We need a magnetic tracked crawler for our tank inspection crews, so they can stop building scaffolding just to look at a weld or take a wall reading. It drives on clean, nearly flat steel plate, 10 mm and thicker: floors, upright walls and overhead. It sends back lit colour video and takes ultrasonic thickness readings. We'd build about 40 a year. It's a premium tool, so I'll pay for reliability, but not for tooling that 40 a year can't carry. The crews service it on site with hand tools, and belts must be changeable there.

It has to go through a 350 mm round hatch, be no longer than 300 mm without the tether, work in gaps 160 mm high and stay under 8 kg. I want 4.5 kg of payload in any attitude, at least 8 m/min, turning on the spot on a dry wall, and 3 mm weld beads crossed with the probe raised. If power or the cable fails, it must stay on the steel and stay put. It gets rain, spray and its own couplant water, but is never submerged, at 0 to 40 °C.

It runs on a 30 m tether from our 24 V, 15 A power box. The thickness probe is our usual dual-element one, with a 16 mm body and an 11 mm tip. Couplant is water at 2 bar through a hose with an 8 mm bore. How you make it and who supplies what is up to you.

The designer's answer:

**Staying on the steel**

I start with the weight, because everything on a wall follows from it. My mass goal is 6.2 kg, but the pieces add up to an estimated 6.95 kg, so I take loads at 7 kg. With 4.5 kg of payload that is 11.5 × 9.81 = 113 N.

The magnets can sit in the belts or be fixed under the deck. In the belts they touch the steel and pull hardest, but every link collects scale, and a belt change becomes a fight with magnets. I fix them under the deck, in housings 4 mm above the plate, and accept the weaker pull. Each unit has two stacks of three 25.4 × 12.7 mm N42 discs under an 8 mm mild steel yoke, potted into a milled aluminium housing. I estimate 160 N a unit on thick steel, still to be measured on 10 mm plate, and size the mountings for 170 N.

Two units give 320 N. If water halves the friction to 0.3, they hold 96 N and the crawler slides. Four give 640 N and hold 192 N wet, which leaves 79 N for the hanging tether and couplant hose. The water in 30 m of hose alone is 15 N, so both have to be weighed.

The magnets also have to keep the nose down on a climb. The pairs stand 69 and 165 mm behind the front axle. With the axles 190.5 mm apart, they press the nose down about the rear axle with 320 × (0.1215 + 0.0255) = 47 N m. The weight, taken at deck height, peels with 113 × 0.077 = 8.7 N m. With axles 130 mm apart and the magnets in the same places, the rear pair would hang behind the sprocket, and 320 × (0.061 − 0.035) = 8.3 N m would no longer hold. So the tracks are long, 250 mm over the cleats.

**Turning on a dry wall**

Climbing is easy: 113 / 2 × 0.0243 = 1.4 N m a track, or 2.3 N m at the 192 N above, plus the belt's own friction. A laden turn on the spot is the hard case. I estimate 185 to 220 N a track, or 4.5 to 5.3 N m at the sprocket.

A 40 W gearmotor is 82 mm long without its shaft. Bolted across the crawler to the tracks' inner faces, two would fill 164 of the 165 mm between them and run into the rear magnets. I lay each one lengthwise inside its belt loop and turn the drive with a 2:1 bevel pair. Three spur gears of 13, 24 and 23 teeth carry it back to the sprocket. With the 44:1 gearhead that makes 44 × 2 × 23/13 = 155.7:1, so 9,400 rpm becomes 60 rpm and 9.2 m/min.

The sprocket gets 4.6 N m rated and 7 N m at the current limit, which is 190 and 290 N of pull. The hardest turns therefore run above the rating, for short spells.

A worm would hold the crawler without power. But 40 W at 9,400 rpm is 0.0406 N m, and at 45 % efficiency the same overall ratio makes 0.0406 × 155.7 × 0.45 = 2.8 N m of it, well under what a turn takes. I keep the gears, and let relays short the motors whenever power or commands stop.

At the peak, the last gear's teeth carry 7 / 0.0115 = 609 N, so the spur gears are case-hardened. That gear overhangs its bearing and loads it with 609 × 40.2 / 33.5 = 730 N, before the teeth's radial share and any belt pull. Its life needs a test.

The belt is rubber round an aramid band, with cleats outside and drive lugs inside. It is the one piece that needs a mould. In reverse the peak pull runs round the idler on both strands, 2 × 290 = 580 N. Two springs of 52.6 N/mm, pressed 5.8 mm, hold it with 610 N. That is only 5 % more, so their force has to be measured before a new belt counts as taut. Once it has bedded in by the full 2 mm of take-up, 2 × 52.6 × 3.8 = 400 N is left, and the idler gives way by 180 / 105 = 1.7 mm at that peak. If the lugs then skip on trial, the springs must be stiffer. The lugs slide on replaceable carbon-filled PTFE strips, which take the magnets' pull on their floor and the side load of a turn on their walls.

**Reading through a film of water**

The probe rides in a small carriage on two wheels between the tracks. A spring presses it down in a hardened 420 stainless shoe, which holds its face 0.15 mm off the sole. A 0.5 mm jet lets about 0.17 l/min of couplant through at 2 bar.

For the lift, I could link a servo rigidly to the arms, but then every weld bump goes into its gears. Instead the servo's horn only presses on a plate ahead of the pivot, and two torsion springs push the carriage back down. A bump swings the plate down, away from the horn. With about 6 N of spring force and at most 5 N of weight at 70 mm, the horn needs 11 × 70 / 27.5 = 28 N. At its longest lever of 11.2 mm that is 0.31 N m, against 0.4 N m rated and 1.26 N m at stall.

Raised, the carriage rises 11 mm but tilts with the arms. At its worst tilt the front wheel still clears the plate by about 5 mm.

**Keeping water out, and cables apart**

O-rings close both sides of each motor room and the gear cover, and a twin-lip seal runs on the drive shaft. The electronics sit in a milled aluminium box, whose floor takes the motor drivers' heat. The camera has its own sealed acrylic sleeve with eight LEDs round the lens.

The tether plugs into a block under the deck, and its pull goes to a U-bolt through a rope. The camera's plug in the box has another pitch than the track plugs, so those leads cannot be swapped. The two track plugs are alike and can be crossed; a drive check after service has to catch that.

At 40 a year I mill and turn nearly all the metal, mostly 6061-T6. Shafts are stainless or alloy steel, and the yokes are laser-cut.

**What goes on first, and what comes off on site**

Each track is built as a closed module and hangs on a spacer bar with three M5 screws and two dowels. The tether's U-bolt, the box, the camera stand and the tether block go onto the deck first, then the lift, the tracks and the magnets.

For a belt change, the nose screws take the springs' load and the idler's axle is unscrewed from outside. The idler drops back 11 mm, which frees 22 mm of belt. The lugs need 19 mm to clear the wheels' rims, and the drive stays shut.

The price of the tight deck is that magnet units cover screws of the box and the camera stand, so those units come off first. The camera itself unscrews from behind.

**Against the brief**

- Hatch, 350 mm: met. 277 mm wide and about 142 mm high over the camera's cable gives a diagonal of 311 mm.
- Length, 300 mm: met, about 280 mm from the lift arms' front ends to the end of the tether's plug.
- Gaps of 160 mm: met, about 142 mm.
- Mass, 8 kg: met by estimate at 6.95 kg, though over my own goal; to be weighed.
- Payload of 4.5 kg in any attitude: the sums hold, overhead with 640 N against 113 N. The pull, and the grip on wet walls with a full tether, are to be tested. The track plates have M4 threads near the nose only, and a load that far forward is to be tested too. So the deck has four M4 threads of its own for a payload's frame: 91 mm either side of the middle just ahead of the box, and 47 mm either side behind it. There the screws clear the cables above and the magnet units below. With the payload over the box, even 200 mm above the plate, the weight peels with 69 × 0.077 + 44 × 0.2 = 14.1 N m, against the magnets' 47. A 160 mm gap leaves only 18 mm for it up there.
- Speed, 8 m/min: 9.2 m/min with 24 V at the crawler. For that the power box must make up the tether's voltage drop, which the buyer has yet to confirm; if it can't, the tether may need thicker cores.
- Turning on a dry wall: within the current limit by estimate; to be tested.
- Weld beads of 3 mm: the sizes clear them, with 1 mm left under the magnets while the cleats are new, less what their rubber gives under the pull, which is to be measured. The grip while a track rides over a bead is to be tested.
- Power failure: it stays on the steel, but "stay put" is missed. With its motors shorted, a laden crawler creeps down a wall, by estimate at under 10 mm/s, until its fall line takes it. There is no brake. Before release each motor must get a spring-applied one that power releases, good for at least 192 / 2 × 0.0243 / 155.7 = 0.015 N m with the tether hanging on. The motor fills its room, and with its encoder takes all eight cores of the track cable, so the brake's space and wiring are both still open.
- Video, probe, 30 m tether and couplant: provided for, except for readings overhead. The crawler draws 4.3 A rated and 6.9 A at most of the 15 A. Overhead, the lift's 6 N of spring force must carry the carriage's weight and still press the probe on. With 5 N of weight only 1 N is left, against about 3 N from the probe's own spring, so the lift springs must be made stronger; readings there are then to be tested.
- Rain and spray, 0 to 40 °C: motors, gears, electronics and camera are sealed, while the idlers and the drive shafts' inner ends run in the wet on sealed bearings; to be tested.
- Belt change on site: the travel above frees the lugs from the wheels. But the outer plate stays put, 1.5 mm beyond the lugs' tips, so the belt has to be worked over it one run at a time; to be tested. If it won't go, the plate must be made narrower.
- Cost: not costed. The belt mould is the only large tool; whether 80 belts a year carry it has to be worked out before release.

The magnets cannot be switched off, so each crawler comes with a ramp to drive it off the steel. I make it of aluminium, which is non-magnetic and stands the wet. It serves for setting down too, since 640 N can crush a hand. Its height has to be tested before it is made, and it must be ready before release. The model still lacks this ramp, the stronger lift springs, and the motor brakes with their space and wiring.

design.py (build123d, millimetres) builds the pieces and their assembly, and ends with product, the parts list, where each made piece names the folder of its shop programs. Its other words: bodies: what moves as one, the first standing still; joins: how the copies of a body hold; joints: a tree, each at 0 in the pose drawn; stops: copies that meet at the end of a range; couples: gears, screws, belts and cables; followers: pushed along until they touch; rolls: how it runs on the floor; springs: their two ends; cables: drawn only; order: each copy with the way it comes from, and how far; show: about six seconds of the product at work; along: threaded on before the wire is fixed; carries: the load of its use; yearly: how many are made in a year; spec: the ratings, loads, sizes and flows of such a product; drives: what moves each axis; tools: tool points with their payload. Part 1 of 4:

FILE: design.py
"""Magnetic tracked crawler with camera and ultrasonic thickness probe. It drives toward -y."""
import functools
import math

from build123d import *


def polar(r, angle):
    return r * math.cos(math.radians(angle)), r * math.sin(math.radians(angle))


UP, DOWN, RIGHT, LEFT, BACK, FRONT = (0, 0, 1), (0, 0, -1), (1, 0, 0), (-1, 0, 0), (0, 1, 0), (0, -1, 0)
SIDES = (-1, 1)
STANDING, HANGING = (Align.CENTER, Align.CENTER, Align.MIN), (Align.CENTER, Align.CENTER, Align.MAX)

# Threads, seats and seals. Screws take threadlocker, or in acetal a nylon patch; pipe threads take a sealant
G18 = 9.73  # ISO 228 G1/8 pipe thread
PITCH = {2: 0.4, 2.5: 0.45, 3: 0.5, 4: 0.7, 5: 0.8, 6: 1, G18: 0.907, 12: 1.5, 16: 1.5, 20: 1.5}
CLEARANCE = {2: 2.4, 2.5: 2.9, 3: 3.4, 4: 4.5, 5: 5.5}  # ISO 273, medium
CAP_HEAD = {2: (3.8, 1.5), 2.5: (4.5, 2), 3: (5.5, 2.5), 4: (7, 3), 5: (8.5, 4)}  # ISO 4762: head, key
WASHER = {4: (4.3, 9, 0.8), 5: (5.3, 10, 1)}  # ISO 7089: bore, outside, thickness
SINK, SUNK, WEAR = 2.24, 0.2, 1.5  # ISO 10642 head across, in thread diameters; its depth under a face, and under a slide strip's
LEAD = 0.3  # lead-in of bores and shaft ends
PRESS, PLAY = 0.03, 0.06
SEAT, SLIP, TIGHT = 0.008, 0.01, 0.02  # a bearing's pressed ring (k5, N7) and its sliding one (g6, H7); undersize of the reamer for a driven pin
CORD, GROOVE_W, GROOVE_H = 1.5, 2, 1.15  # static O-rings, squeezed 23 %
BEARING_688, BEARING_696, BEARING_698, BEARING_626, END_FLOAT = (8, 16, 5), (6, 15, 5), (8, 19, 6), (6, 19, 6), 0.1  # bore, outside, width
GLAND, GLAND_THREAD, GLAND_L, CABLE_D = 12, 8, 22, 6  # M12 glands and sockets seat on the O-rings that they come with
ELBOW_Z, ELBOW_L, SOCKET_FLATS, SOCKET_NUT, COAX_D, COAX_X = 38, 20, 16, 3, 2.4, 1.3  # track plugs and the probe's leads

# Track module. Its own frame: x from the idler to the sprocket, z outward. The left module is the right one turned over.
TRACK_X, AXLE_Z = 110.5, 30
LUG_PITCH, SPROCKET_TEETH, RUN_LUGS = 9.525, 16, 20  # the track's far end lies behind the rear magnets' middle
CENTRES = RUN_LUGS * LUG_PITCH
WHEEL_R, BELT_T, BELT_W = 23.5, 3, 26
CLEAT_TOP, CLEAT_FOOT, CLEAT_BLEND, CLEAT_PHASE = 2.6, 3.2, 2, 15
LUG_TIP, LUG_NOSE, LUG_FLANK, LUG_BLEND, LUG_W = 20, 1.5, 25, 0.6, 13  # drive lugs: radius at the tip, its round, flank angle, root fillet, width
PITCH_R, BAND_T, BAND_W, CORE_RIB = SPROCKET_TEETH * LUG_PITCH / math.tau, 0.8, 23, 0.8  # tension band, and the mould's ribs that carry it
PLATE_R, PLATE_T, PLATE_CHAMFER, BODY_W = 21.5, 13, 4.5, 30
HALF = BODY_W / 2

# Belt tensioner: the springs pull the belt taut with 610 N, more than the 580 N that the drive's peak puts on the idler.
# To change the belt, the nose screws take the springs' load and the axle is unscrewed from outside. The idler then drops back and gives 22 mm
# of slack; the lugs need 19 to lift over both wheels' rims, and the belt comes off over the outer plate with the drive shut.
RECOIL, TAKE_UP, DROP_BACK = 2, 2, 11  # the idler's travel back to its stop, forward for a belt that has bedded in, and back without its axle
BLOCK_FRONT, BLOCK_BACK, BLOCK_H, BLOCK_R, BLOCK_MOUTH = -7, 6, 13, 2, 8.5
FLANGE_H, FLANGE_T, BLOCK_BOSS, BLOCK_BORE = 17, 2, 10, 8.05
WINDOW_FRONT, WINDOW_BACK, WINDOW_R, SLIDE_PLAY = -14, 33, 1.7, 0.1
NOSE_WALL = BLOCK_FRONT - TAKE_UP - 0.5  # the window's end under its mouth: with the block on its stop, 7.5 of the nose screw is still in the thread
RECOIL_OD, RECOIL_WIRE, RECOIL_Z, RECOIL_COILS, RECOIL_FREE = 12.5, 2.5, 6.5, 6.5, 32.8
RECOIL_L = WINDOW_BACK - BLOCK_BACK
TONGUE, TONGUE_W, TONGUE_L = 4.6, 3, 2  # spring seats; their root fillets lie inside the spring's bore
TONGUE_LOW, TONGUE_HIGH = RECOIL_Z - TONGUE / 2, RECOIL_Z + TONGUE / 2
NOSE_Z, NOSE_D, NOSE_DEPTH, NOSE_SCREW, NOSE_SCREW_L, DRILL_POINT = 4.5, 7.5, 1.2, 5, 12, 118
SPARE_HOLES, SPARE_DEPTH, SPARE_LEAD = [(x, s * 12) for x in (-5, 10) for s in SIDES] + [(22, 13)], 6, 0.4
IDLER_W, IDLER_ROUND = 29, 1.5
IDLER_BORE, CHANNEL_W, SHOULDER_D = 13, 14, 10
AXLE_END, AXLE_SHOULDER, AXLE_THREAD, AXLE_STUB = 9, 3.5, 6, 7  # the first two from the plates' belt sides
AXLE_RELIEF, AXLE_KEY = (4.4, 2), (4, 5)  # diameter and width of the thread's relief; flats and depth of the hexagon socket
GROOVE_R, IDLER_HOLE, IDLER_HOLES = LUG_TIP - 0.2, 8, [polar(13.3, 45 * k) for k in range(8)]

# Drive train: gearmotor, bevel pair and three spur gears
# A track pulls 190 N rated and 290 N at the current limit. A laden pivot turn on a dry wall takes 185 to 220 N, with friction of 0.6 to 0.7 on the steel.
GEARHEAD_RATIO, MOTOR_RPM, TRACK_RATED, TRACK_PEAK = 44, 9400, 4.6, 7  # the last two in N m at the sprocket, with 2 A and 3 A
MODULE, BACKLASH, GEAR_W, GEAR_Z = 1, 0.08, 5, 20.2
PINION_TEETH, IDLE_TEETH, WHEEL_TEETH, SHIFT = 13, 24, 23, 0.25  # pinion and wheel are shifted out, the idle gear in
IDLE_X = CENTRES - MODULE * (IDLE_TEETH + WHEEL_TEETH) / 2
CROSS_X = IDLE_X - MODULE * (PINION_TEETH + IDLE_TEETH) / 2
IDLE_PIN, IDLE_BUSH, PIN_FLOOR = 8, 10, 1  # the pin stands in blind bores of plate and cover
PINION_HEX, WHEEL_HEX, HEX_PLAY, HEX_R = 5, 6.8, 0.1, 0.6
BEVEL_MODULE, BEVEL_SMALL, BEVEL_LARGE, BEVEL_BACKLASH, BEVEL_TOE = 0.8, 15, 30, 0.06, 0.67
BEVEL_WHEEL, BEVEL_PINION = (8, 16, 11.1, 2, 9.3), (5, BEARING_688[0] + SEAT, 22.5, 2, 20.5)  # bore, hub, its end from the apex, pin, pin from the apex
MOTOR_D, MOTOR_L, MOTOR_Z, MOTOR_PILOT, MOTOR_FACE, PINION_SHOULDER = 25, 82, 1.5, 14, 25, 13.5  # the last two from the apex
GEARHEAD_L, ENCODER_D, ENCODER_L = 24, 22, 8
MOTOR_X, MOTOR_HOLES, MOTOR_THREAD = CROSS_X - MOTOR_FACE, [polar(10, 45 + 90 * k) for k in range(4)], 5.5
MOUNT_T, MOUNT_H, MOUNT_SCREW_Y, PUNCH_HOLE = MOTOR_FACE - PINION_SHOULDER, 21, 10.5, 3
RIM_R, RIM_T, RIM_RECESS, SPROCKET_HOLE, SPROCKET_HOLE_R = 22.5, 2.5, 25, 8, 13  # a rim on each side of the teeth guides the lugs
GAP_ROOT, GAP_FLANK, TOOTH_ROUND = 2.1, 15, 1  # the gaps open outward and the teeth's tips are round, so that the lugs roll in and out untouched by an edge
SPROCKET_HOLES, RIM_SCREWS = ([polar(SPROCKET_HOLE_R, first + 120 * k) for k in range(3)] for first in (60, 0))
KEY, KEY_L, KEY_SUNK = 3, 12, 1.8  # DIN 6885 key
SEAL, SEAL_CONE = (12, 19, 5), (10.5, 1.3)  # the cone that leads the lips onto the shaft: small end, length
KEYWAY = SHOULDER_D / 2 + KEY - KEY_SUNK + 0.2

# Track body and plates
WHEEL_GAP, HORN = 24.5, 17.5
BODY_FRONT, BODY_BACK = DROP_BACK + HORN, CENTRES - HORN
ROOM_R, ROOM_CORNER, ROOM_FLOOR, MOTOR_FLOOR, SEAL_LAND = 13, 4.2, -8, -11.5, 2
ROOM_FRONT = MOTOR_X - MOTOR_L - 1.5
EDGE_Y, NOTCH_W, NOTCH_Z = 18.5, 6.4, 5.5
OUTER_SCREWS = [(x, s * EDGE_Y) for x in (34, 82) for s in SIDES]
INNER_SCREWS = [(x, s * EDGE_Y) for x in (50, 96, 160) for s in SIDES]
COVER_SCREWS = [(x, s * EDGE_Y) for x in (129, 162) for s in SIDES]
TIP_SCREW = (CENTRES + EDGE_Y, 0)
DOWELS, DOWEL, DOWEL_L, DOWEL_OUT = [(42, EDGE_Y), (169.5, -EDGE_Y)], 3, 8, 3.5
STRIP_T, STRIP_WALL, STRIP_SCREWS = 4, 2, (37, 163)
STRIP_FRONT, STRIP_BACK, STRIP_W, STRIP_H = BODY_FRONT + 1.5, BODY_BACK - 1.5, CHANNEL_W + 2 * STRIP_WALL, STRIP_T + RIM_R - LUG_TIP
WALL_SETBACK, WALL_LEAD = 3, (5, 1)  # the walls begin behind the floor's ramp; length and width of their lead-in
BODY_WALL = HALF - STRIP_W / 2
COVER_FRONT, COVER_T, COVER_SEAT, GEAR_GAP = 122, 5.5, 2, 0.2
GEAR_FLOOR, COVER_ROOM = GEAR_Z - GEAR_GAP - HALF, GEAR_Z + GEAR_W + GEAR_GAP - HALF - PLATE_T + COVER_T
BOSS_D, BOSS_H, PILOT_H, SHOULDER_T = 24, 7, 2, 1
SPROCKET_FACE = HALF - BOSS_H - 0.5  # it bears on the shaft's seal land
RELIEF_688, RELIEF_696, RELIEF_698, RELIEF_H = 13, 12.5, 16.5, 0.5
LIGHT_POCKET, WIRE_WINDOW, TRACK_SOCKET_X = 10, 10, 117
OUTER_POCKETS = [(ROOM_FRONT, COVER_FRONT - 3, 2 * ROOM_R)]  # from, to, width
INNER_POCKETS = [(ROOM_FRONT, 101, 2 * ROOM_R), (ROOM_FRONT, CROSS_X + 10, SOCKET_FLATS + 0.2)]  # the motor lead's way; it clocks the socket by its flats
BRACKET_FRONT, BRACKET_BACK, BRACKET_SCREWS, BRACKET_THREAD = 101, 190, (107, 145.5, 184), 9.5
BRACKET_DOWELS, BRACKET_DOWEL, BRACKET_DOWEL_L = (116, 175), 4, 30

# Deck
DECK_Z, DECK_T, DECK_FRONT, DECK_NOSE, DECK_HALF, DECK_FLARE, DECK_R = 71, 6, -12, 80, 96, 40, 7
DECK_TOP = DECK_Z + DECK_T
DECK_BACK, NOTCH_BACK, NOTCH_HALF, NOTCH_FLARE = 198, 100, 31.5, (22, 32)  # behind the lift block the notch widens past the arms
WING_POCKETS, DECK_POCKET_H = [(38, 76, -6, 35), (34.5, 49, 40, 96)], 4  # from and to in x, then in y
MIDDLE_POCKETS = [(-60, -24, 107, 131), (-47, -24, 107, 156), (-19, 19, 107, 132), (24, 47, 112, 156)]
BRACKET_X, BRACKET_H = TRACK_X - HALF - NOSE_Z, DECK_Z - AXLE_Z - PLATE_R

# Magnet units. Their own frame: x outward.
MAGNET_X, MAGNET_YS, MAGNET_GAP = 66, (69, 165), 4
HOUSING_W, HOUSING_L, HOUSING_H, HOUSING_R = 31, 60, 50, 3
CAP_H, CAP_SEAT, CAP_NOTCH = DECK_Z - MAGNET_GAP - HOUSING_H, 10, 7.6
CAP_SCREWS, HANGER_SCREWS = [(12, -26.5), (12, 26.5), (-12, 0)], [(-5, -9.5), (11.5, 11.5), (5, 19.5)]
REAR_HANGER_SCREWS = [(x, -y) for x, y in HANGER_SCREWS[:2]] + HANGER_SCREWS[2:]  # clear of the box
MAGNET_D, MAGNET_H, STACK = 25.4, 12.7, 3  # 1 x 1/2 inch N42 discs; a unit pulls about 160 N on thick steel
STACK_Y, POCKET_D, HOUSING_FLOOR, YOKE_T, YOKE_PLAY, YOKE_WAIST = 13.7, 25.6, 1, 8, 0.3, 4
YOKE_Z = HOUSING_FLOOR + STACK * MAGNET_H
YOKE_FLOOR = YOKE_Z - 0.5
POTTING_T = 1.5
SPIGOT_H = HOUSING_H - YOKE_Z - YOKE_T - POTTING_T - 0.2

# Lift block and servo
LIFT_FRONT, LIFT_L, LIFT_HALF, LIFT_FLANGE, LIFT_NECK, LIFT_SLOT, LIFT_CHAMFER = -13.5, 32.5, 35.5, 6, 28, 6.5, 3
CHEEK_X, CHEEK_Z, CEILING_Z, CEILING_R, FIN_T, FIN_Z = 28.3, 39.5, 55, 1, 1.3, 52.7
LIFT_SCREWS = [(s * 31.5, y) for s in SIDES for y in (-5, 13)]
SERVO_Z, SERVO_W, SERVO_H, SERVO_PLAY, SERVO_SHAFT_X, SPLINE = 67.5, 41.8, 21, 0.2, -10, 6
SERVO_TOP, SERVO_SEAT = SERVO_Z + SERVO_H / 2 + SERVO_PLAY, 0.5
SERVO_HOLES = [(a * 24, b * 5) for a in SIDES for b in SIDES]
EAR_T, SERVO_BACK, SERVO_NOSE, HORN_Z, HORN_T = 2.5, 29.5, 9, 13, 3
HORN_L, HORN_HUB, HORN_TIP, HORN_SHOULDER, HORN_ANGLE, SERVO_SWEEP = 17, 13, 6.8, (16, 4.6), 41, 60
HORN_HOLES = [(9, 1.3), (12, 2), (17.5, 1.5)]  # radius, diameter

# Lift arms. Their own frame: x rearward from the pivot, y up.
PIVOT_Y, PIVOT_Z, PIVOT_D, BUSH_BORE, ROD_THREAD = 0, 46, 6, 6.1, 8  # the horn presses 27.5 ahead of the pivot
ARM_X, ARM_T = 25, 3
ARM_OUTLINE = [(-40, -3), (0, -7), (19, -6.5), (35, -1.5), (75.5, -1.5), (75.5, 9.5), (39, 9.5), (24, 2), (17, 2), (2, 7.3), (-14, 5), (-40, 8)]
ROCKER_FRONT, ROCKER_L, ROCKER_T, ROCKER_SCREWS = -39, 23, 6, (-34, -21)
ROCKER_TOP = SERVO_Z - HORN_L * math.cos(math.radians(HORN_ANGLE)) - HORN_TIP / 2 - PIVOT_Z
ROCKER_MID = ROCKER_TOP - ROCKER_T / 2
SLEEVE_D, DRUM_D, DRUM_L, SLEEVE_L = 9, 12, 35.6, 56.3
HANGER, SPRING_BAR, STOP_BAR, BAR_D, BAR_END = (70, 4), (16, -2), (51, 2), 5, 3
COIL_R, COIL_WIRE, COIL_PITCH, COIL_TURNS, COIL_X = 5.5, 1.4, 1.5, 3, 21.4
LEG_L, LEG_UP, COIL_PRELOAD = 18, 9, 45
LEG_DOWN = math.degrees(math.asin((COIL_R + (BAR_D + COIL_WIRE) / 2) / math.hypot(*SPRING_BAR)) + math.atan2(SPRING_BAR[1], SPRING_BAR[0]))
COIL_SWEEP = 360 * COIL_TURNS + 180 + LEG_DOWN - LEG_UP

# Probe carriage. Its own frame: the probe's axis, z from the steel.
CARRIAGE_Y, HANGER_Z, PITCH_PLAY = PIVOT_Y + HANGER[0], PIVOT_Z + HANGER[1], 4
GUIDE_W, GUIDE_L, GUIDE_Z, GUIDE_H, SIDE_T = 26, 28, 21.5, 13.5, 6
SIDE_OUTLINE = [(-14, GUIDE_Z), (14, GUIDE_Z), (17, 8), (43, 8), (43, 28), (25, 54), (7, 57), (-14, 57)]
SIDE_SCREWS, STOP_HOLE = [(s * 10.5, 28) for s in SIDES], 7.7
CASTER_Y, TYRE_BORE, TYRE_CORD, RIM_D, RIM_LIP, RIM_W, CASTER_GAP = 31, 30, 6, 34, 32, 8, 0.2
CASTER_Z, TYRE_SEAT = TYRE_BORE / 2 + TYRE_CORD, TYRE_BORE + 0.8  # the seat stretches the tyre
PIN_D, PIN_HEAD, PIN_HEAD_T, RING_D, RING_BORE, RING_T, SPLIT_PIN, CASTER_BUSH = 8, 11, 1.5, 12, 8.1, 3.4, 1.6, 10
PIN_L = SIDE_T + RIM_W + RING_T + 2 * CASTER_GAP
BUSH_D, BUSH_FLANGE = 9, 11.5
PROBE_D, PROBE_TIP, PROBE_GAP = 16, 11, 0.15  # the couplant film under its face on a new shoe; as the sole wears, the probe is clamped higher on a feeler
PLUNGE, DROP = 3, 1  # the probe's travel up and down from flat steel
STOP_RING_D, STOP_RING_Z, PROBE_TOP = 22, GUIDE_Z + GUIDE_H + DROP, HANGER_Z - PIVOT_D / 2 - PLUNGE
LEAD_Z, LEAD_TURN, LEAD_PLUG_D, LEAD_SOCKET, LEAD_PLUG_END = (STOP_RING_Z + PROBE_TOP) / 2, 20, 5.5, 4, 14  # the lead's plug; the last two from the probe's axis
SHOE_W, SHOE_H, SHOE_FRONT, SHOE_BACK, SHOE_BORE, DRAIN = 24, 4, -14, 26, 13.5, (-7.3, 2.5, 1.3)  # drain: x, width, depth
SOLE_GROOVE = (10.3, 1, 0.5)  # x, width, depth
RAMP_L, RAMP_ANGLE, SHOE_SUNK = 6, 30, 0.5  # at both ends of the sole; depth of its screws' heads
COLLAR_H, COLLAR_BACK, COLLAR_SLIT, CLAMP_X, CLAMP_EAR = 7, 23, 1, 16.5, 5
COLLAR_STOP = (17.5, 15)  # the rear jaw's heel stands just before the right side plate, and keeps the probe from turning
COLLAR_OUTLINE = [(-12, -12), (6.5, -12), (13, -CLAMP_EAR), (20.5, -CLAMP_EAR), (20.5, CLAMP_EAR + 1), COLLAR_STOP, (12, COLLAR_STOP[1]), (12, COLLAR_BACK), (-12, COLLAR_BACK)]
SHOE_SCREWS, BARB_Y, WATERWAY, WATERWAY_R = [(s * 6.5, 14) for s in SIDES], 18.5, (3, 2), 0.5
PLUNGER_OD, PLUNGER_WIRE, PLUNGER_COILS, PLUNGER_FREE, PLUNGER_ROOM, PLUNGER_SEAT = 23, 1.5, 2, 13, 23.4, 1
PLUNGER_L = GUIDE_Z + PLUNGER_SEAT - SHOE_H - COLLAR_H

# Electronics box. Its own frame: the middle of its underside.
BOX_X, BOX_Y, BOX_W, BOX_L, BOX_H, BOX_R = -16.5, 134, 112, 68, 44, 4
GASKET_T, GASKET_GAP, LID_T, LID_STOP = 2, 1.3, 4, 6  # the lid seats on four bosses, and squeezes the foam 35 %
PORT_Z, SOCKET_X, SOCKET_THREAD, FRONT_GLAND_X, LANYARD_T, LANYARD_EYE = 25.5, -11, 20, -40, 1, (12.5, 10)
PRY_X, PRY_D, LID_CHAMFER = -21, 2, 0.6  # notch in the lid's front edge
SOCKET_FLANGE, SOCKET_SEAL, PORT_SEAL = 26, 21, 23  # an O-ring on each face of the lanyard ring: in the socket's flange and in the wall
BOX_WALL, BOX_FLOOR, POST_R, BOX_FILLET, REAR_GLANDS = 4, 3, 6, 5.5, (-21, 37)
POSTS = [(a * 51, b * 29) for a in SIDES for b in SIDES]
LID_SPIGOT, LID_RIB, LID_SKIN = 2.5, 2.5, 2
BOARD_W, BOARD_L, BOARD_T, BOARD_Z, BOARD_CORNER, BOARD_BOSS = 100, 54, 1.6, 8, 8, 8
BOARD_HOLES = [(a * 33, b * 15) for a in SIDES for b in SIDES]
RISER, RISER_D, RISER_SEAL, BOARD_NOTCH = (-BOX_X, 18), 22, 25, (17, 11)  # way of the tether's wires
DRIVERS, PAD_D, PAD_T, PAD_GAP = [(s * 37, s * -6.5) for s in SIDES], 12, 1, 0.8  # gap pads lead the motor drivers' heat into the box's floor
PAD_Z = BOARD_Z - PAD_GAP
# The camera's plug is of another series than the tracks' six-way plugs, so that neither lead fits the other's header: x, y, poles, series
PLUGS = {"tether": (15.5, 4, 10, "XH"), "left": (-39, -3, 6, "XH"), "right": (39, 3, 6, "XH"), "camera": (-20, 15, 6, "PH"), "servo": (-10, -14, 3, "XH")}
PLUG_PITCH, PLUG_HOLE, PLUG_PIN = {"XH": 2.5, "PH": 2}, {"XH": 0.95, "PH": 0.75}, {"XH": 0.6, "PH": 0.5}  # JST XH and PH
HEADER_BODY, PLUG_BODY = {"XH": (2.4, 5.75, 7), "PH": (1.9, 4.5, 6)}, {"XH": (0.7, 4.1, 9.8), "PH": (1.8, 4.5, 8)}  # length beyond the poles, width, height
HEADER_FLOOR, PLUG_TAIL = 2, 3.4

# Tether block, with its origin in the middle of its top face
TETHER_Y, TETHER_W, TETHER_L, TETHER_H, TETHER_BORE, TETHER_THREAD = 156, 38, 40, 25, 16, 16
TETHER_SCREWS = [(a * 14.5, b * 15) for a in SIDES for b in SIDES]
TETHER_RISER = BOX_Y + RISER[1] - TETHER_Y
TETHER_FLANGE, TETHER_FLANGE_T, TETHER_FLANGE_HOLES = 24.5, 2.5, [(a * 9.5, b * 9.5) for a in SIDES for b in SIDES]
PROBE_PLUG_L = 22
ANCHOR_Y, ANCHOR_HALF, ANCHOR_COLLAR, ANCHOR_LEG = 187, 18, 2, 15  # M5 U-bolt that takes the tether's pull

# Camera, which looks a little down. Its own frame: z forward from its rear face.
CAMERA_X, CAMERA_Y, CAMERA_Z, CAMERA_D, CAMERA_L, CAMERA_DIP = -74.5, 42, 112, 40, 63, 4
DIP_COS, DIP_SIN = polar(1, CAMERA_DIP)
AHEAD, BEHIND, BELOW = (0, -DIP_COS, -DIP_SIN), (0, DIP_COS, DIP_SIN), (0, DIP_SIN, -DIP_COS)
CAMERA_BORE, WINDOW_D, WINDOW_T, HOOD_D, LENS_D, LEDS, LED_R = 35, 37, 2.5, 21.4, 10.5, 8, 14.2
CORE_FLANGE, CORE_PLUG, CORE_D, LAMP_Z, MODULE_D, MODULE_L, MODULE_Z = 3, 10, 24, 53.5, 19, 40, 58
CAMERA_SCREWS, HEAD_ROOM, HEAD_SEAT = [polar(14.5, a) for a in (90, 210, 330)], 6, 6
MODULE_BORE, LAMP_WIRE_D, STEM_D, STEM_Z = MODULE_D + 0.1, 4, 26, 42
LAMP_D, LAMP_BORE, LAMP_FEED, LED_PITCH, LED_HOLE, LAMP_WIRE_Z, CAMERA_SEAL = 34.6, 21.6, 292.5, 2.54, 0.9, 13.5, 21
STAND_T, STAND_FOOT, STAND_NOTCH, STAND_SCREWS, STAND_THREAD = 10, 22, 8, (-6, 6), 11.5
STAND_H = (CAMERA_Z - DECK_TOP + DIP_SIN * STAND_T / 2) / DIP_COS
STAND_Y = CAMERA_Y + DIP_SIN * STAND_H + DIP_COS * STAND_T / 2
STAND_SOLE = Plane((0, -STAND_H, -STAND_T / 2), RIGHT, (0, -DIP_COS, DIP_SIN))

# Couplant fittings and fall ring
WATER_X, WATER_Y, WATER_Z, WATER_BORE, PORT_DEPTH, HOSE_D = 49, 133.5, 13, 4, 7.5, 6.35
MANIFOLD_X, MANIFOLD_Y, MANIFOLD_H, FOOT_H = (-8, 19), (-14, 8), 21, 5  # about the ports' crossing
MANIFOLD_FOOT, MANIFOLD_SCREWS = (11, 19, -25, 15), [(15, -21), (15, 11.5)]
STRAINER_L, FITTING_L, FITTING_THREAD = 30, 30, 6
JET_D, JET_L, JET_HEAD, JET_HEAD_T = 0.5, 6, 6, 1  # it passes 0.17 l/min at 2 bar, which leaves 7 mbar, or 0.1 N, under the probe
EYE_X, EYE_Y, EYE_TURN, EYE_W, EYE_L, EYE_R, EYE_WIRE = 80.5, 22, -12, 27, 40, 4, 3
CLIP_W, CLIP_H, CLIP_R, CLIP_NOSE, CLIP_L, CLIP_SCREWS, CLIP_GROOVE = 18, 5.5, 3, 4.5, 29, (11, 23), 3.4


# ---------------------------------------------------------------- features
def at(points, z):
    return [(x, y, z) for x, y in points]


def facing(point, out):
    """A place whose z axis points out of the work."""
    return Location(Plane(point, z_dir=out))


def hole(points, out, d, depth, lead=0):
    with Locations(*[facing(p, out) for p in points]):
        Cylinder(d / 2, depth, align=HANGING, mode=Mode.SUBTRACT)
        if lead:
            Cone(d / 2, d / 2 + lead, lead, align=HANGING, mode=Mode.SUBTRACT)


def tapped(points, out, size, depth):
    """A blind thread, and its tap drill two pitches further."""
    hole(points, out, size, depth)
    hole(points, out, tap_drill(size), depth + 2 * PITCH[size])


def tap_drill(size):
    return round((size - PITCH[size]) * 20) / 20


def countersunk(points, out, size, depth, sunk=SUNK):
    hole(points, out, CLEARANCE[size], depth, lead=(SINK * size - CLEARANCE[size]) / 2 + sunk)


def pocket(sketch, z, depth):
    """Cuts a sketch from height z: downward, or upward if depth is negative."""
    extrude(Pos(0, 0, z) * sketch, depth, dir=DOWN, mode=Mode.SUBTRACT)


def ring_groove(centre, out, bore):
    """Face groove for an O-ring of that bore."""
    with BuildSketch(Plane(centre, z_dir=out)) as groove:
        Circle((bore + CORD + GROOVE_W) / 2)
        Circle((bore + CORD - GROOVE_W) / 2, mode=Mode.SUBTRACT)
    extrude(groove.sketch, -GROOVE_H, mode=Mode.SUBTRACT)


def turned(*outline):
    """Revolves an outline of (radius, z) about Z."""
    with BuildSketch(Plane.XZ) as section:
        Polygon(*outline, align=None)
    revolve(section.sketch, Axis.Z)


def shaft(start, *steps, bore=0, lead=LEAD):
    """A stepped shaft along Z from start, each step (diameter, end), with both ends chamfered."""
    outline, z = [], start
    for d, end in steps:
        outline += [(d / 2, z), (d / 2, end)]
        z = end
    if lead:
        first, last = steps[0][0] / 2, steps[-1][0] / 2
        outline = [(first - lead, start), (first, start + lead), *outline[1:-1], (last, z - lead), (last - lead, z)]
    turned((bore / 2, start), *outline, (bore / 2, z))


def hexagon(across, z0, z1, mode=Mode.ADD):
    with BuildSketch(Plane.XY.offset(z0)) as flats:
        RegularPolygon(across / 2, 6, major_radius=False)
    extrude(flats.sketch, z1 - z0, dir=UP, mode=mode)


def plan(x0, x1, y0, y1, r=0):
    """A rectangle between two corners."""
    with BuildSketch() as sketch:
        with Locations(((x0 + x1) / 2, (y0 + y1) / 2)):
            RectangleRounded(x1 - x0, y1 - y0, r) if r else Rectangle(x1 - x0, y1 - y0)
    return sketch.sketch


def stadium(x0, x1, r):
    with BuildSketch() as sketch:
        with Locations(((x0 + x1) / 2, 0)):
            SlotCenterToCenter(x1 - x0, 2 * r)
    return sketch.sketch


def wedge(start, r, flank, end):
    """A round nose at x = start, whose flanks open by an angle as far as x = end."""
    x, y = polar(r, 90 + flank)
    x += start + r
    wide = y + (end - x) * math.tan(math.radians(flank))
    with BuildSketch() as sketch:
        with BuildLine():
            ThreePointArc((x, y), (start, 0), (x, -y))
            Polyline((x, -y), (end, -wide), (end, wide), (x, y))
        make_face()
    return sketch.sketch


def notches(points, width, way):
    """Round-ended notches from each point out through the edge; way(point) is their direction."""
    with BuildSketch() as sketch:
        for p in points:
            with Locations(Location(p, way(p))):
                with Locations((width, 0)):
                    SlotCenterToCenter(2 * width, width)
    return sketch.sketch


def edgeward(point):
    return math.copysign(90, point[1]) if point[1] else 0


def sideward(point):
    return 0 if point[0] > 0 else 180


def half_tooth(teeth, module, backlash, r, shift=0):
    """Half the angle that a 20 degree involute tooth spans at radius r."""
    involute = lambda a: math.tan(a) - a
    pitch, pressure = module * teeth / 2, math.radians(20)
    base, thick = pitch * math.cos(pressure), module * (math.pi / 2 + 2 * shift * math.tan(pressure)) - backlash
    return math.degrees(thick / (2 * pitch) + involute(pressure) - involute(math.acos(base / max(r, base))))


# ---------------------------------------------------------------- track module
def motor_room(grow=0):
    with BuildSketch() as room:
        add(plan(ROOM_FRONT - grow, CROSS_X, -ROOM_R - grow, ROOM_R + grow))
        fillet(room.vertices().group_by(Axis.X)[0], ROOM_CORNER + grow)
        with Locations((CROSS_X, 0)):
            Circle(ROOM_R + grow)
    return room.sketch


def gear_room(grow=0):
    return stadium(CROSS_X, CENTRES, ROOM_R + grow)


def wire_window():
    return plan(ROOM_FRONT, ROOM_FRONT + WIRE_WINDOW, -ROOM_R, ROOM_R, ROOM_CORNER)


def seal_groove(room, z, out=UP):
    outside, inside = room(SEAL_LAND + GROOVE_W / 2), room(SEAL_LAND - GROOVE_W / 2)
    pocket(outside - inside, z, GROOVE_H * out[2])


def make_track_body():
    """Sealed motor housing inside the belt loop, with a channel for a slide strip above and below"""
    with BuildPart() as body:
        with BuildSketch():
            add(plan(BODY_FRONT, BODY_BACK, -PLATE_R, PLATE_R))
            with Locations((DROP_BACK, 0), (CENTRES, 0)):
                Circle(WHEEL_GAP, mode=Mode.SUBTRACT)
        extrude(amount=HALF, both=True)
        with Locations(*[(CENTRES / 2, s * LUG_TIP, 0) for s in SIDES]):
            Box(CENTRES, 2 * STRIP_T, STRIP_W, mode=Mode.SUBTRACT)
        pocket(motor_room(), HALF, HALF - ROOM_FLOOR)
        pocket(plan(ROOM_FRONT, MOTOR_X + LEAD, -ROOM_R, ROOM_R, ROOM_CORNER), ROOM_FLOOR, ROOM_FLOOR - MOTOR_FLOOR)
        pocket(wire_window(), MOTOR_FLOOR, HALF + MOTOR_FLOOR)
        hole([(CROSS_X, 0, ROOM_FLOOR)], UP, BEARING_696[1] + SLIP, BEARING_696[2], LEAD)
        hole([(CROSS_X, 0, ROOM_FLOOR)], UP, RELIEF_696, BEARING_696[2] + RELIEF_H)
        tapped([(MOTOR_X + MOUNT_T / 2, s * MOUNT_SCREW_Y, ROOM_FLOOR) for s in SIDES], UP, 2.5, 4.7)
        hole(at(OUTER_SCREWS + COVER_SCREWS, HALF), UP, 3, BODY_WALL)
        hole(at(INNER_SCREWS, -HALF), DOWN, 3, BODY_WALL)
        for s in SIDES:
            seal_groove(motor_room, s * HALF, (0, 0, s))
            hole([(x, s * y, s * HALF) for x, y in DOWELS], (0, 0, s), DOWEL - TIGHT, BODY_WALL, LEAD)
            tapped([(x, s * (LUG_TIP - STRIP_T), 0) for x in STRIP_SCREWS], (0, s, 0), 3, 6.3)
    return body.part


def tongue(x, way):
    """Peg along X on which the end of a recoil spring sits."""
    with Locations((x + way * TONGUE_L / 2, 0, RECOIL_Z)):
        Box(TONGUE_L, TONGUE_W, TONGUE)


def side_plate(lightening):
    """What both plates share: outline, tensioner window, nose screw, accessory holes and dowel holes. The face toward the belt is z = 0."""
    with BuildPart() as plate:
        extrude(stadium(0, CENTRES, PLATE_R), PLATE_T)
        chamfer(plate.edges().group_by(Axis.Z)[-1], PLATE_CHAMFER)
        window, flange = (BLOCK_H + SLIDE_PLAY) / 2, (FLANGE_H + 4 * SLIDE_PLAY) / 2
        pocket(plan(WINDOW_FRONT, WINDOW_BACK, -window, window, WINDOW_R), PLATE_T, PLATE_T - TONGUE_HIGH)
        pocket(plan(NOSE_WALL, WINDOW_BACK, -window, window, WINDOW_R), TONGUE_HIGH, TONGUE_HIGH)
        pocket(plan(NOSE_WALL, BLOCK_BACK + RECOIL, -flange, flange, WINDOW_R), 0, -FLANGE_T - SLIDE_PLAY)
        with BuildSketch():  # the cutter runs out past both rear corners, so that the spring stands on a flat face
            with Locations((WINDOW_BACK - WINDOW_R, 0)):
                SlotCenterToCenter(2 * window, 2 * WINDOW_R, rotation=90)
        extrude(amount=PLATE_T, mode=Mode.SUBTRACT)
        tongue(WINDOW_BACK, -1)
        fillet([e for e in plate.edges().filter_by(Axis.Z) if abs(e.center().X - WINDOW_BACK) < 0.01 and abs(e.center().Y) < TONGUE], WINDOW_R)
        hole([(-PLATE_R, 0, NOSE_Z)], LEFT, NOSE_SCREW, PLATE_R + NOSE_WALL)
        hole([(-PLATE_R, 0, NOSE_Z)], LEFT, NOSE_D, NOSE_DEPTH)
        with Locations(facing((NOSE_DEPTH - PLATE_R, 0, NOSE_Z), RIGHT)):
            Cone(NOSE_D / 2, 0, NOSE_D / 2 / math.tan(math.radians(DRILL_POINT / 2)), align=STANDING, mode=Mode.SUBTRACT)
        tapped(at(SPARE_HOLES, PLATE_T), UP, 4, SPARE_DEPTH)
        hole(at(SPARE_HOLES, PLATE_T), UP, 4, SPARE_DEPTH, SPARE_LEAD)
        hole(at(DOWELS, 0), DOWN, DOWEL + TIGHT, DOWEL_OUT + 1, LEAD)
        for x0, x1, width in lightening:
            pocket(plan(x0, x1, -width / 2, width / 2, 6), 0, -LIGHT_POCKET)
    return plate.part


def make_outer_plate():
    """Closes the motor room, and carries the spur gears under their cover. It slides off both shafts and its dowels by hand."""
    with BuildPart() as plate:
        add(side_plate(OUTER_POCKETS))
        seat = PLATE_T - COVER_T
        pocket(plan(COVER_FRONT, CENTRES + PLATE_R + 1, -PLATE_R - 1, PLATE_R + 1), PLATE_T, COVER_T)
        pocket(gear_room(), seat, seat - GEAR_FLOOR)
        seal_groove(gear_room, seat)
        for x, d, high, bore in ((CENTRES, BOSS_D, BOSS_H, BEARING_698[1] - SEAT), (CROSS_X, 2 * ROOM_R - SLIDE_PLAY, PILOT_H, BEARING_626[1] + SLIP)):
            with Locations((x, 0, 0)):
                Cylinder(d / 2, high, align=HANGING)
            hole([(x, 0, -high)], DOWN, bore, high + GEAR_FLOOR - SHOULDER_T, LEAD)
            hole([(x, 0, GEAR_FLOOR)], UP, RELIEF_698, SHOULDER_T)
        hole([(IDLE_X, 0, GEAR_FLOOR)], UP, IDLE_PIN, GEAR_FLOOR - PIN_FLOOR, LEAD)
        pocket(notches(OUTER_SCREWS, NOTCH_W, edgeward), PLATE_T, PLATE_T - NOTCH_Z)
        hole(at(OUTER_SCREWS + COVER_SCREWS, 0), DOWN, CLEARANCE[3], PLATE_T)
        hole(at([TIP_SCREW], seat), UP, 3, seat)
    return plate.part


def make_inner_plate():
    """Hangs the module on its bracket, by either edge, and leads the motor's wires to the socket."""
    with BuildPart() as plate:
        add(side_plate(INNER_POCKETS))
        hole([(CENTRES, 0, 0)], DOWN, BEARING_688[1] + SLIP, BEARING_688[2], LEAD)
        hole([(CENTRES, 0, 0)], DOWN, RELIEF_688, BEARING_688[2] + RELIEF_H)
        hole([(TRACK_SOCKET_X, 0, PLATE_T)], UP, GLAND + 0.2, PLATE_T - LIGHT_POCKET)
        pocket(notches(INNER_SCREWS, NOTCH_W, edgeward), PLATE_T, PLATE_T - NOTCH_Z)
        hole(at(INNER_SCREWS, 0), DOWN, CLEARANCE[3], PLATE_T)
        for s in SIDES:
            tapped([(x, s * PLATE_R, NOSE_Z) for x in BRACKET_SCREWS], (0, s, 0), 5, BRACKET_THREAD)
            hole([(x, s * PLATE_R, NOSE_Z) for x in BRACKET_DOWELS], (0, s, 0), BRACKET_DOWEL + TIGHT, BRACKET_DOWEL_L - DECK_T - BRACKET_H + 1.5, LEAD)
    return plate.part


def make_gear_cover():
    """Continues the outer plate's outline and chamfer, and bears the gear pin's end"""
    with BuildPart() as cover:
        extrude(stadium(0, CENTRES, PLATE_R), COVER_T)
        chamfer(cover.edges().group_by(Axis.Z)[-1], PLATE_CHAMFER)
        split(bisect_by=Plane.YZ.offset(COVER_FRONT + SLIDE_PLAY))
        pocket(gear_room(), 0, -COVER_ROOM)
        hole([(IDLE_X, 0, COVER_ROOM)], DOWN, IDLE_PIN, COVER_T - COVER_ROOM - PIN_FLOOR, LEAD)
        pocket(notches(COVER_SCREWS + [TIP_SCREW], NOTCH_W, edgeward), COVER_T, COVER_T - COVER_SEAT)
        hole(at(COVER_SCREWS + [TIP_SCREW], COVER_T), UP, CLEARANCE[3], COVER_T)
    return cover.part


def make_slide_strip():
    """Lines the body's channel: the lugs slide on its floor under the magnets' pull, and along its walls in a turn"""
    with BuildPart() as strip:
        inside, outside = CHANNEL_W / 2, STRIP_W / 2 - SLIDE_PLAY
        extrude(plan(STRIP_FRONT, STRIP_BACK, -outside, outside), STRIP_T)
        chamfer(strip.edges().filter_by(Axis.Y).group_by(Axis.Z)[-1], STRIP_T / 2)
        front, back, (run, flare) = STRIP_FRONT + WALL_SETBACK, STRIP_BACK - WALL_SETBACK, WALL_LEAD
        with BuildSketch(Plane.XY.offset(STRIP_T)):
            Polygon((front, outside), (front, inside + flare), (front + run, inside), (back - run, inside), (back, inside + flare), (back, outside), align=None)
            mirror(about=Plane.XZ)
        extrude(amount=STRIP_H - STRIP_T, dir=UP)
        countersunk([(x, 0, STRIP_T) for x in STRIP_SCREWS], UP, 3, STRIP_T, WEAR)
    return strip.part


def on_belt(lug):
    """Place of a lug, counted from the idler's top: the origin on the line between the axes, x outward."""
    step = 360 / SPROCKET_TEETH
    arc, lap = SPROCKET_TEETH / 2, SPROCKET_TEETH / 2 + RUN_LUGS
    back, along = divmod((lug + CLEAT_PHASE / step) % (2 * lap), lap)
    run = max(along - arc, 0) * LUG_PITCH
    return Location((CENTRES - run if back else run, 0), 90 + 180 * back + min(along, arc) * step)


def roots(sketch, r):
    """The corners where cleats or lugs stand on the belt's face of this radius."""
    beyond = lambda v: max(-v.X, v.X - CENTRES, 0)
    return [v for v in sketch.vertices() if abs(math.hypot(beyond(v), v.Y) - r) < 0.001 and min(abs(v.X), abs(v.X - CENTRES)) > 0.001]


def tension_band():
    """Open-weave aramid on the belt's pitch line, with rubber over both its edges"""
    with BuildPart() as band:
        with BuildSketch():
            add(stadium(0, CENTRES, PITCH_R + BAND_T / 2))
            add(stadium(0, CENTRES, PITCH_R - BAND_T / 2), mode=Mode.SUBTRACT)
        extrude(amount=BAND_W / 2, both=True)
    return band.part


def make_belt():
    """Cleats outside, drive lugs inside, vulcanised round the tension band. The ribs on which the band lay taut leave a groove between each two lugs."""
    lugs, back = SPROCKET_TEETH + 2 * RUN_LUGS, WHEEL_R + BELT_T
    with BuildPart() as belt:
        with BuildSketch() as tread:
            add(stadium(0, CENTRES, back))
            with Locations(*[on_belt(k) for k in range(0, lugs, 2)]):
                Polygon((back - 0.5, -CLEAT_FOOT / 2), (AXLE_Z, -CLEAT_TOP / 2), (AXLE_Z, CLEAT_TOP / 2), (back - 0.5, CLEAT_FOOT / 2), align=None)
            fillet(roots(tread, back), CLEAT_BLEND)
            add(stadium(0, CENTRES, WHEEL_R), mode=Mode.SUBTRACT)
        extrude(amount=BELT_W / 2, both=True)
        with BuildSketch() as teeth:
            add(stadium(0, CENTRES, back))
            add(stadium(0, CENTRES, WHEEL_R), mode=Mode.SUBTRACT)
            with Locations(*[on_belt(k) for k in range(lugs)]):
                add(wedge(LUG_TIP, LUG_NOSE, LUG_FLANK, PITCH_R))
            fillet(roots(teeth, WHEEL_R), LUG_BLEND)
        extrude(amount=LUG_W / 2, both=True)
        with BuildSketch():
            with Locations(*[on_belt(k + 0.5) * Pos(WHEEL_R, 0) for k in range(lugs)]):
                Rectangle(BELT_T, CORE_RIB)
            add(stadium(0, CENTRES, PITCH_R - BAND_T / 2), mode=Mode.INTERSECT)
        extrude(amount=BELT_W / 2, both=True, mode=Mode.SUBTRACT)
        add(tension_band(), mode=Mode.SUBTRACT)
    return belt.part


def sprocket_teeth():
    with BuildSketch() as teeth:
        with Locations(Rot(0, 0, CLEAT_PHASE)):
            Circle(WHEEL_R)
        with PolarLocations(0, SPROCKET_TEETH, CLEAT_PHASE):
            add(wedge(GROOVE_R, GAP_ROOT, GAP_FLANK, WHEEL_R + 1), mode=Mode.SUBTRACT)
        fillet([v for v in teeth.vertices() if math.hypot(v.X, v.Y) > WHEEL_R - 0.001], TOOTH_ROUND)
    return teeth.sketch


def make_sprocket():
    """Keyed and pressed on the drive shaft. Its outer rim is in one with it, and reaches round the seal's boss"""
    with BuildPart() as sprocket:
        back, face = -CHANNEL_W / 2, CHANNEL_W / 2 + RIM_T
        extrude(sprocket_teeth(), CHANNEL_W / 2, both=True)
        with Locations((0, 0, face)):
            Cylinder(RIM_R, RIM_T, align=HANGING)
        hole([(0, 0, face)], UP, RIM_RECESS, face - SPROCKET_FACE)
        hole(at(SPROCKET_HOLES, back), DOWN, SPROCKET_HOLE, CHANNEL_W + RIM_T)
        tapped(at(RIM_SCREWS, back), DOWN, 3, 7)
        hole([(0, 0, SPROCKET_FACE)], UP, SHOULDER_D, SPROCKET_FACE - back, LEAD)
        pocket(plan(0, KEYWAY, -KEY / 2, KEY / 2), face, CHANNEL_W + RIM_T)
    return sprocket.part


def make_sprocket_flange():
    """The sprocket's inner rim, centred on the shaft"""
    with BuildPart() as flange:
        Cylinder(RIM_R, RIM_T, align=HANGING)
        hole([(0, 0, -RIM_T)], DOWN, SHOULDER_D + 0.1, RIM_T)
        hole(at(SPROCKET_HOLES, -RIM_T), DOWN, SPROCKET_HOLE, RIM_T)
        countersunk(at(RIM_SCREWS, -RIM_T), DOWN, 3, RIM_T)
    return flange.part


def make_idler():
    """The lugs run in its groove, which guides the belt."""
    with BuildPart() as idler:
        Cylinder(WHEEL_R, IDLER_W)
        fillet(idler.edges().filter_by(GeomType.CIRCLE), IDLER_ROUND)
        with BuildSketch():
            Circle(WHEEL_R + 1)
            Circle(GROOVE_R, mode=Mode.SUBTRACT)
        extrude(amount=CHANNEL_W / 2, both=True, mode=Mode.SUBTRACT)
        Hole(IDLER_BORE / 2)
        hole(at(IDLER_HOLES, IDLER_W / 2), UP, IDLER_HOLE, IDLER_W)
        for s in SIDES:
            hole([(0, 0, s * IDLER_W / 2)], (0, 0, s), BEARING_688[1] - SEAT, BEARING_688[2], LEAD)
    return idler.part


def make_idler_axle():
    """It slides in through the outer block and both bearings, and is screwed against its shoulder in the inner block"""
    with BuildPart() as axle:
        shoulder, head, (neck, neck_l), (key, key_l) = -HALF - AXLE_SHOULDER, HALF + AXLE_END, AXLE_RELIEF, AXLE_KEY
        shaft(shoulder, (BEARING_688[0] - SLIP, head))
        tip, r = shoulder - AXLE_STUB, AXLE_THREAD / 2
        turned((0, tip), (neck / 2, tip), (r, tip + r - neck / 2), (r, shoulder - neck_l), (neck / 2, shoulder - neck_l), (neck / 2, shoulder), (0, shoulder))
        hole([(0, 0, head)], UP, key, key_l + 0.5, LEAD)
        hexagon(key, head - key_l, head, Mode.SUBTRACT)
    return axle.part


def slide_block():
    """What both tension blocks share. The flange keeps it in its window, and the boss bears on the inner ring of the idler's bearing."""
    with BuildPart() as block:
        extrude(plan(BLOCK_FRONT, BLOCK_BACK, -BLOCK_H / 2, BLOCK_H / 2, BLOCK_R), PLATE_T)
        extrude(plan(BLOCK_FRONT, BLOCK_BACK, -FLANGE_H / 2, FLANGE_H / 2, BLOCK_R), FLANGE_T)
        tongue(BLOCK_BACK, 1)
        fillet([e for e in block.edges().filter_by(Axis.Z) if abs(e.center().X - BLOCK_BACK) < 0.01 and abs(e.center().Y) < TONGUE * 0.6], WINDOW_R)
        Cylinder(BLOCK_BOSS / 2, HALF - IDLER_W / 2, align=HANGING)
        hole([(0, 0, IDLER_W / 2 - HALF)], DOWN, BLOCK_BORE, HALF - IDLER_W / 2 + AXLE_SHOULDER, LEAD)
    return block.part


def make_tension_block():
    """In the outer plate; the axle passes through it."""
    with BuildPart() as block:
        add(slide_block())
        hole([(0, 0, PLATE_T)], UP, BLOCK_BORE, PLATE_T, LEAD)
    return block.part


def make_threaded_block():
    """In the inner plate; it takes the axle's thread."""
    with BuildPart() as block:
        add(slide_block())
        hole([(0, 0, PLATE_T)], UP, BLOCK_MOUTH, PLATE_T - AXLE_SHOULDER - AXLE_STUB)
        hole([(0, 0, PLATE_T)], UP, AXLE_THREAD, PLATE_T)
    return block.part


def coil_spring(outer, wire, length):
    """A compression spring at its fitted length, drawn as its envelope"""
    with BuildPart() as spring:
        shaft(0, (outer, length), bore=outer - 2 * wire, lead=0)
    return spring.part


def make_recoil_spring():
    return coil_spring(RECOIL_OD, RECOIL_WIRE, RECOIL_L)

def drive_hex(across):
    with BuildSketch() as flats:
        RegularPolygon(across / 2, 6, major_radius=False)
        fillet(flats.vertices(), HEX_R)
    return flats.sketch


def hex_end(across):
    """Six flats on the end of a shaft, under its spur gear."""
    with BuildSketch() as waste:
        Circle(across)
        add(drive_hex(across), mode=Mode.SUBTRACT)
    pocket(waste.sketch, GEAR_Z + GEAR_W, GEAR_W)


def make_drive_shaft(stock=0):
    """The inner bearing is pressed on and the outer one slides; stock is left on the seal land for grinding"""
    with BuildPart() as part:
        shoulder = HALF - PILOT_H - END_FLOAT
        land, small, cone = SEAL[0] + 2 * stock, *SEAL_CONE
        shaft(-HALF - BEARING_688[2], (BEARING_688[0] + SEAT, -HALF), (SHOULDER_D - 0.1, -CHANNEL_W / 2), (SHOULDER_D + PRESS, SPROCKET_FACE),
              (land, shoulder - cone), (BEARING_698[0] - SLIP, GEAR_Z + GEAR_W))
        with Locations((0, 0, shoulder - cone)):
            Cone(land / 2, small / 2, cone, align=STANDING)
        hex_end(WHEEL_HEX)
        with BuildSketch(Plane.YZ.offset(SHOULDER_D / 2 - KEY_SUNK)):
            SlotOverall(KEY_L, KEY, rotation=90)
        extrude(amount=KEY, mode=Mode.SUBTRACT)
    return part.part


def make_cross_shaft():
    """Both bearings are pressed on, and slide in their seats"""
    with BuildPart() as part:
        bore, _, _, pin, pin_z = BEVEL_WHEEL
        journal = BEARING_696[0] + SEAT
        shaft(ROOM_FLOOR - BEARING_696[2], (journal, ROOM_FLOOR), (bore - 0.02, HALF - PILOT_H - END_FLOAT), (journal, GEAR_Z + GEAR_W))
        hex_end(PINION_HEX)
        hole([(bore / 2, 0, MOTOR_Z + pin_z)], RIGHT, pin - TIGHT, bore)
    return part.part


def make_gear_pin():
    """Pressed into the outer plate; the cover slides onto its end"""
    with BuildPart() as pin:
        shaft(PIN_FLOOR, (IDLE_PIN + PRESS, GEAR_FLOOR), (IDLE_PIN - TIGHT, PLATE_T - PIN_FLOOR - END_FLOAT), lead=0.2)
    return pin.part


def spur_blank(teeth, shift):
    pitch = MODULE * teeth / 2
    root, tip = pitch + (shift - 1.25) * MODULE, pitch + (shift + 1) * MODULE
    start = max(pitch * math.cos(math.radians(20)), root + 0.1)
    radii = [start + (tip - start) * k / 4 for k in range(5)]
    with BuildPart() as gear:
        with BuildSketch():
            with BuildLine():
                for k in range(teeth):
                    mid, foot = 360 * k / teeth, half_tooth(teeth, MODULE, BACKLASH, start, shift)
                    rising, falling = ([polar(r, mid + s * half_tooth(teeth, MODULE, BACKLASH, r, shift)) for r in radii] for s in SIDES)
                    Line(polar(root, mid - foot), rising[0])
                    Spline(*rising)
                    ThreePointArc(rising[-1], polar(tip, mid), falling[-1])
                    Spline(*falling)
                    Line(falling[0], polar(root, mid + foot))
                    ThreePointArc(polar(root, mid + foot), polar(root, mid + 180 / teeth), polar(root, mid + 360 / teeth - foot))
            make_face()
        extrude(amount=GEAR_W)
    return gear.part


def make_spur_pinion():
    with BuildPart() as gear:
        add(spur_blank(PINION_TEETH, SHIFT))
        pocket(drive_hex(PINION_HEX + HEX_PLAY), GEAR_W, GEAR_W)
    return gear.part


def make_idle_gear():
    with BuildPart() as gear:
        add(spur_blank(IDLE_TEETH, -SHIFT))
        hole([(0, 0, GEAR_W)], UP, IDLE_BUSH, GEAR_W, LEAD)
    return gear.part


def make_spur_wheel():
    with BuildPart() as gear:
        add(spur_blank(WHEEL_TEETH, SHIFT))
        pocket(drive_hex(WHEEL_HEX + HEX_PLAY), GEAR_W, GEAR_W)
    return gear.part


def make_motor_mount():
    """Screwed to the gearhead's face and down onto the floor of the motor room; it holds the bevel pinion's bearing"""
    with BuildPart() as mount:
        foot, half = ROOM_FLOOR - MOTOR_Z, ROOM_R - SLIDE_PLAY / 2
        extrude(plan(foot, foot + MOUNT_H, -half, half), MOUNT_T)
        hole([(0, 0, 0)], DOWN, MOTOR_PILOT, MOUNT_T, LEAD)
        hole([(0, 0, MOUNT_T)], UP, BEARING_688[1] + SLIP, BEARING_688[2], LEAD)
        hole(at(MOTOR_HOLES, 0), DOWN, CLEARANCE[2], MOUNT_T)
        hole([(foot, s * MOUNT_SCREW_Y, MOUNT_T / 2) for s in SIDES], LEFT, CLEARANCE[2.5], MOUNT_H)
        hole([(foot, 0, MOTOR_FACE - BEVEL_PINION[4])], LEFT, PUNCH_HOLE, MOUNT_H)
    return mount.part


def make_track_bracket():
    """Spacer bar between deck and inner plate, whose two dowels locate both; x runs outward."""
    with BuildPart() as bracket:
        extrude(plan(NOSE_Z - PLATE_T, NOSE_Z, BRACKET_FRONT, BRACKET_BACK, 1), BRACKET_H / 2, both=True)
        hole([(0, y, BRACKET_H / 2) for y in BRACKET_SCREWS], UP, CLEARANCE[5], BRACKET_H)
        for s in SIDES:
            hole([(0, y, s * BRACKET_H / 2) for y in BRACKET_DOWELS], (0, 0, s), BRACKET_DOWEL - TIGHT, BRACKET_H, LEAD)
    return bracket.part


# ---------------------------------------------------------------- magnet units
def yoke_outline(grow=0):
    """Covers both stacks, and passes the middle screw of the cap."""
    with BuildSketch() as outline:
        SlotCenterToCenter(2 * STACK_Y, POCKET_D + 2 * grow, rotation=90)
        with Locations(CAP_SCREWS[2]):
            Circle(YOKE_WAIST - grow, mode=Mode.SUBTRACT)
        fillet([v for v in outline.vertices() if abs(v.Y) < 2 * YOKE_WAIST and abs(v.X + POCKET_D / 2 + grow) < 0.01], 4.5 + grow)
    return outline.sketch


def make_magnet_housing():
    with BuildPart() as housing:
        with BuildSketch():
            RectangleRounded(HOUSING_W, HOUSING_L, HOUSING_R)
        extrude(amount=HOUSING_H)
        pocket(yoke_outline(), HOUSING_H, HOUSING_H - YOKE_FLOOR)
        hole([(0, s * STACK_Y, HOUSING_H) for s in SIDES], UP, POCKET_D, HOUSING_H - HOUSING_FLOOR)
        tapped(at(CAP_SCREWS, HOUSING_H), UP, 4, 11.2)
    return housing.part


def make_yoke():
    """Closes the magnetic circuit over two stacks of opposite polarity"""
    with BuildPart() as yoke:
        extrude(yoke_outline(-YOKE_PLAY), YOKE_T, dir=UP)
    return yoke.part


def potting():
    """Epoxy that shuts yoke and magnets off from water; what runs down between them is left out"""
    with BuildPart() as resin:
        extrude(yoke_outline(), POTTING_T, dir=UP)
    return resin.part


def make_magnet_cap():
    """Black spacer; its spigot locates it, and clears the potting. It is tapped for either side of the deck."""
    with BuildPart() as cap:
        with BuildSketch():
            RectangleRounded(HOUSING_W, HOUSING_L, HOUSING_R)
        extrude(amount=CAP_H)
        extrude(yoke_outline(-SLIDE_PLAY), SPIGOT_H, dir=DOWN)
        pocket(notches(CAP_SCREWS, CAP_NOTCH, sideward), CAP_H, CAP_H - CAP_SEAT)
        pocket(notches(CAP_SCREWS[:2], CAP_NOTCH, edgeward), CAP_H, CAP_H - CAP_SEAT)
        hole(at(CAP_SCREWS, CAP_SEAT), UP, CLEARANCE[4], CAP_SEAT)
        tapped([(x, s * y, CAP_H) for x, y in HANGER_SCREWS for s in SIDES], UP, 4, 10.5)
    return cap.part


# ---------------------------------------------------------------- deck, box and tether
HANGER_POINTS = [(s * (MAGNET_X + x), middle + y) for s in SIDES for middle, screws in zip(MAGNET_YS, (HANGER_SCREWS, REAR_HANGER_SCREWS)) for x, y in screws]
BRACKET_POINTS, DOWEL_POINTS = ([(s * BRACKET_X, y) for s in SIDES for y in ys] for ys in (BRACKET_SCREWS, BRACKET_DOWELS))
ANCHOR_POINTS = [(s * ANCHOR_HALF, ANCHOR_Y) for s in SIDES]
PAYLOAD_POINTS = [(s * x, y) for x, y in ((91, 96), (47, 191)) for s in SIDES]  # free M4 threads, clear of cables, magnet units and brackets
UNDER_POINTS = [(BOX_X + x, BOX_Y + y) for x, y in POSTS] + [(CAMERA_X + x, STAND_Y) for x in STAND_SCREWS]
TETHER_POINTS = [(x, TETHER_Y + y) for x, y in TETHER_SCREWS]
CLIP_POINTS = [(EYE_X + x, EYE_Y + y) for along in CLIP_SCREWS for x, y in [polar(along, 90 + EYE_TURN)]]
MANIFOLD_POINTS = [(WATER_X + x, WATER_Y + y) for x, y in MANIFOLD_SCREWS]
DECK_POCKETS = WING_POCKETS + MIDDLE_POCKETS + [(-x1, -x0, y0, y1) for x0, x1, y0, y1 in WING_POCKETS]


def make_deck():
    with BuildPart() as deck:
        with BuildSketch() as outline:
            notch = LIFT_NECK + SLIDE_PLAY
            half = [(NOTCH_HALF, NOTCH_BACK), (NOTCH_HALF, NOTCH_FLARE[1]), (notch, NOTCH_FLARE[0]), (notch, DECK_FRONT), (DECK_NOSE, DECK_FRONT),
                    (DECK_HALF, DECK_FLARE), (DECK_HALF, DECK_BACK)]
            Polygon(*half, *[(-x, y) for x, y in half[::-1]], align=None)
            mouth = [v for v in outline.vertices() if abs(v.X) < DECK_NOSE - 1 and v.Y < 0]
            fillet([v for v in outline.vertices() if v not in mouth], DECK_R)
            fillet([v for v in outline.vertices() if abs(v.X) < notch + 1 and v.Y < 0], 2)
        extrude(amount=DECK_T)
        for corners in DECK_POCKETS:
            pocket(plan(*corners, DECK_R), 0, -DECK_POCKET_H)
        hole(at(HANGER_POINTS, DECK_T), UP, CLEARANCE[4], DECK_T)
        hole(at(BRACKET_POINTS + ANCHOR_POINTS, DECK_T), UP, CLEARANCE[5], DECK_T)
        hole(at(DOWEL_POINTS, 0), DOWN, BRACKET_DOWEL + TIGHT, DECK_T, LEAD)
        countersunk(at(UNDER_POINTS, 0), DOWN, 4, DECK_T)
        hole(at(CLIP_POINTS, DECK_T), UP, 5, DECK_T)
        hole(at(TETHER_POINTS + PAYLOAD_POINTS, DECK_T), UP, 4, DECK_T)
        hole(at(LIFT_SCREWS + MANIFOLD_POINTS, DECK_T), UP, 3, DECK_T)
        hole([(BOX_X + RISER[0], BOX_Y + RISER[1], DECK_T)], UP, RISER_D, DECK_T, LEAD)
    return deck.part


def box_outline():
    return plan(-BOX_W / 2, BOX_W / 2, -BOX_L / 2, BOX_L / 2, BOX_R)
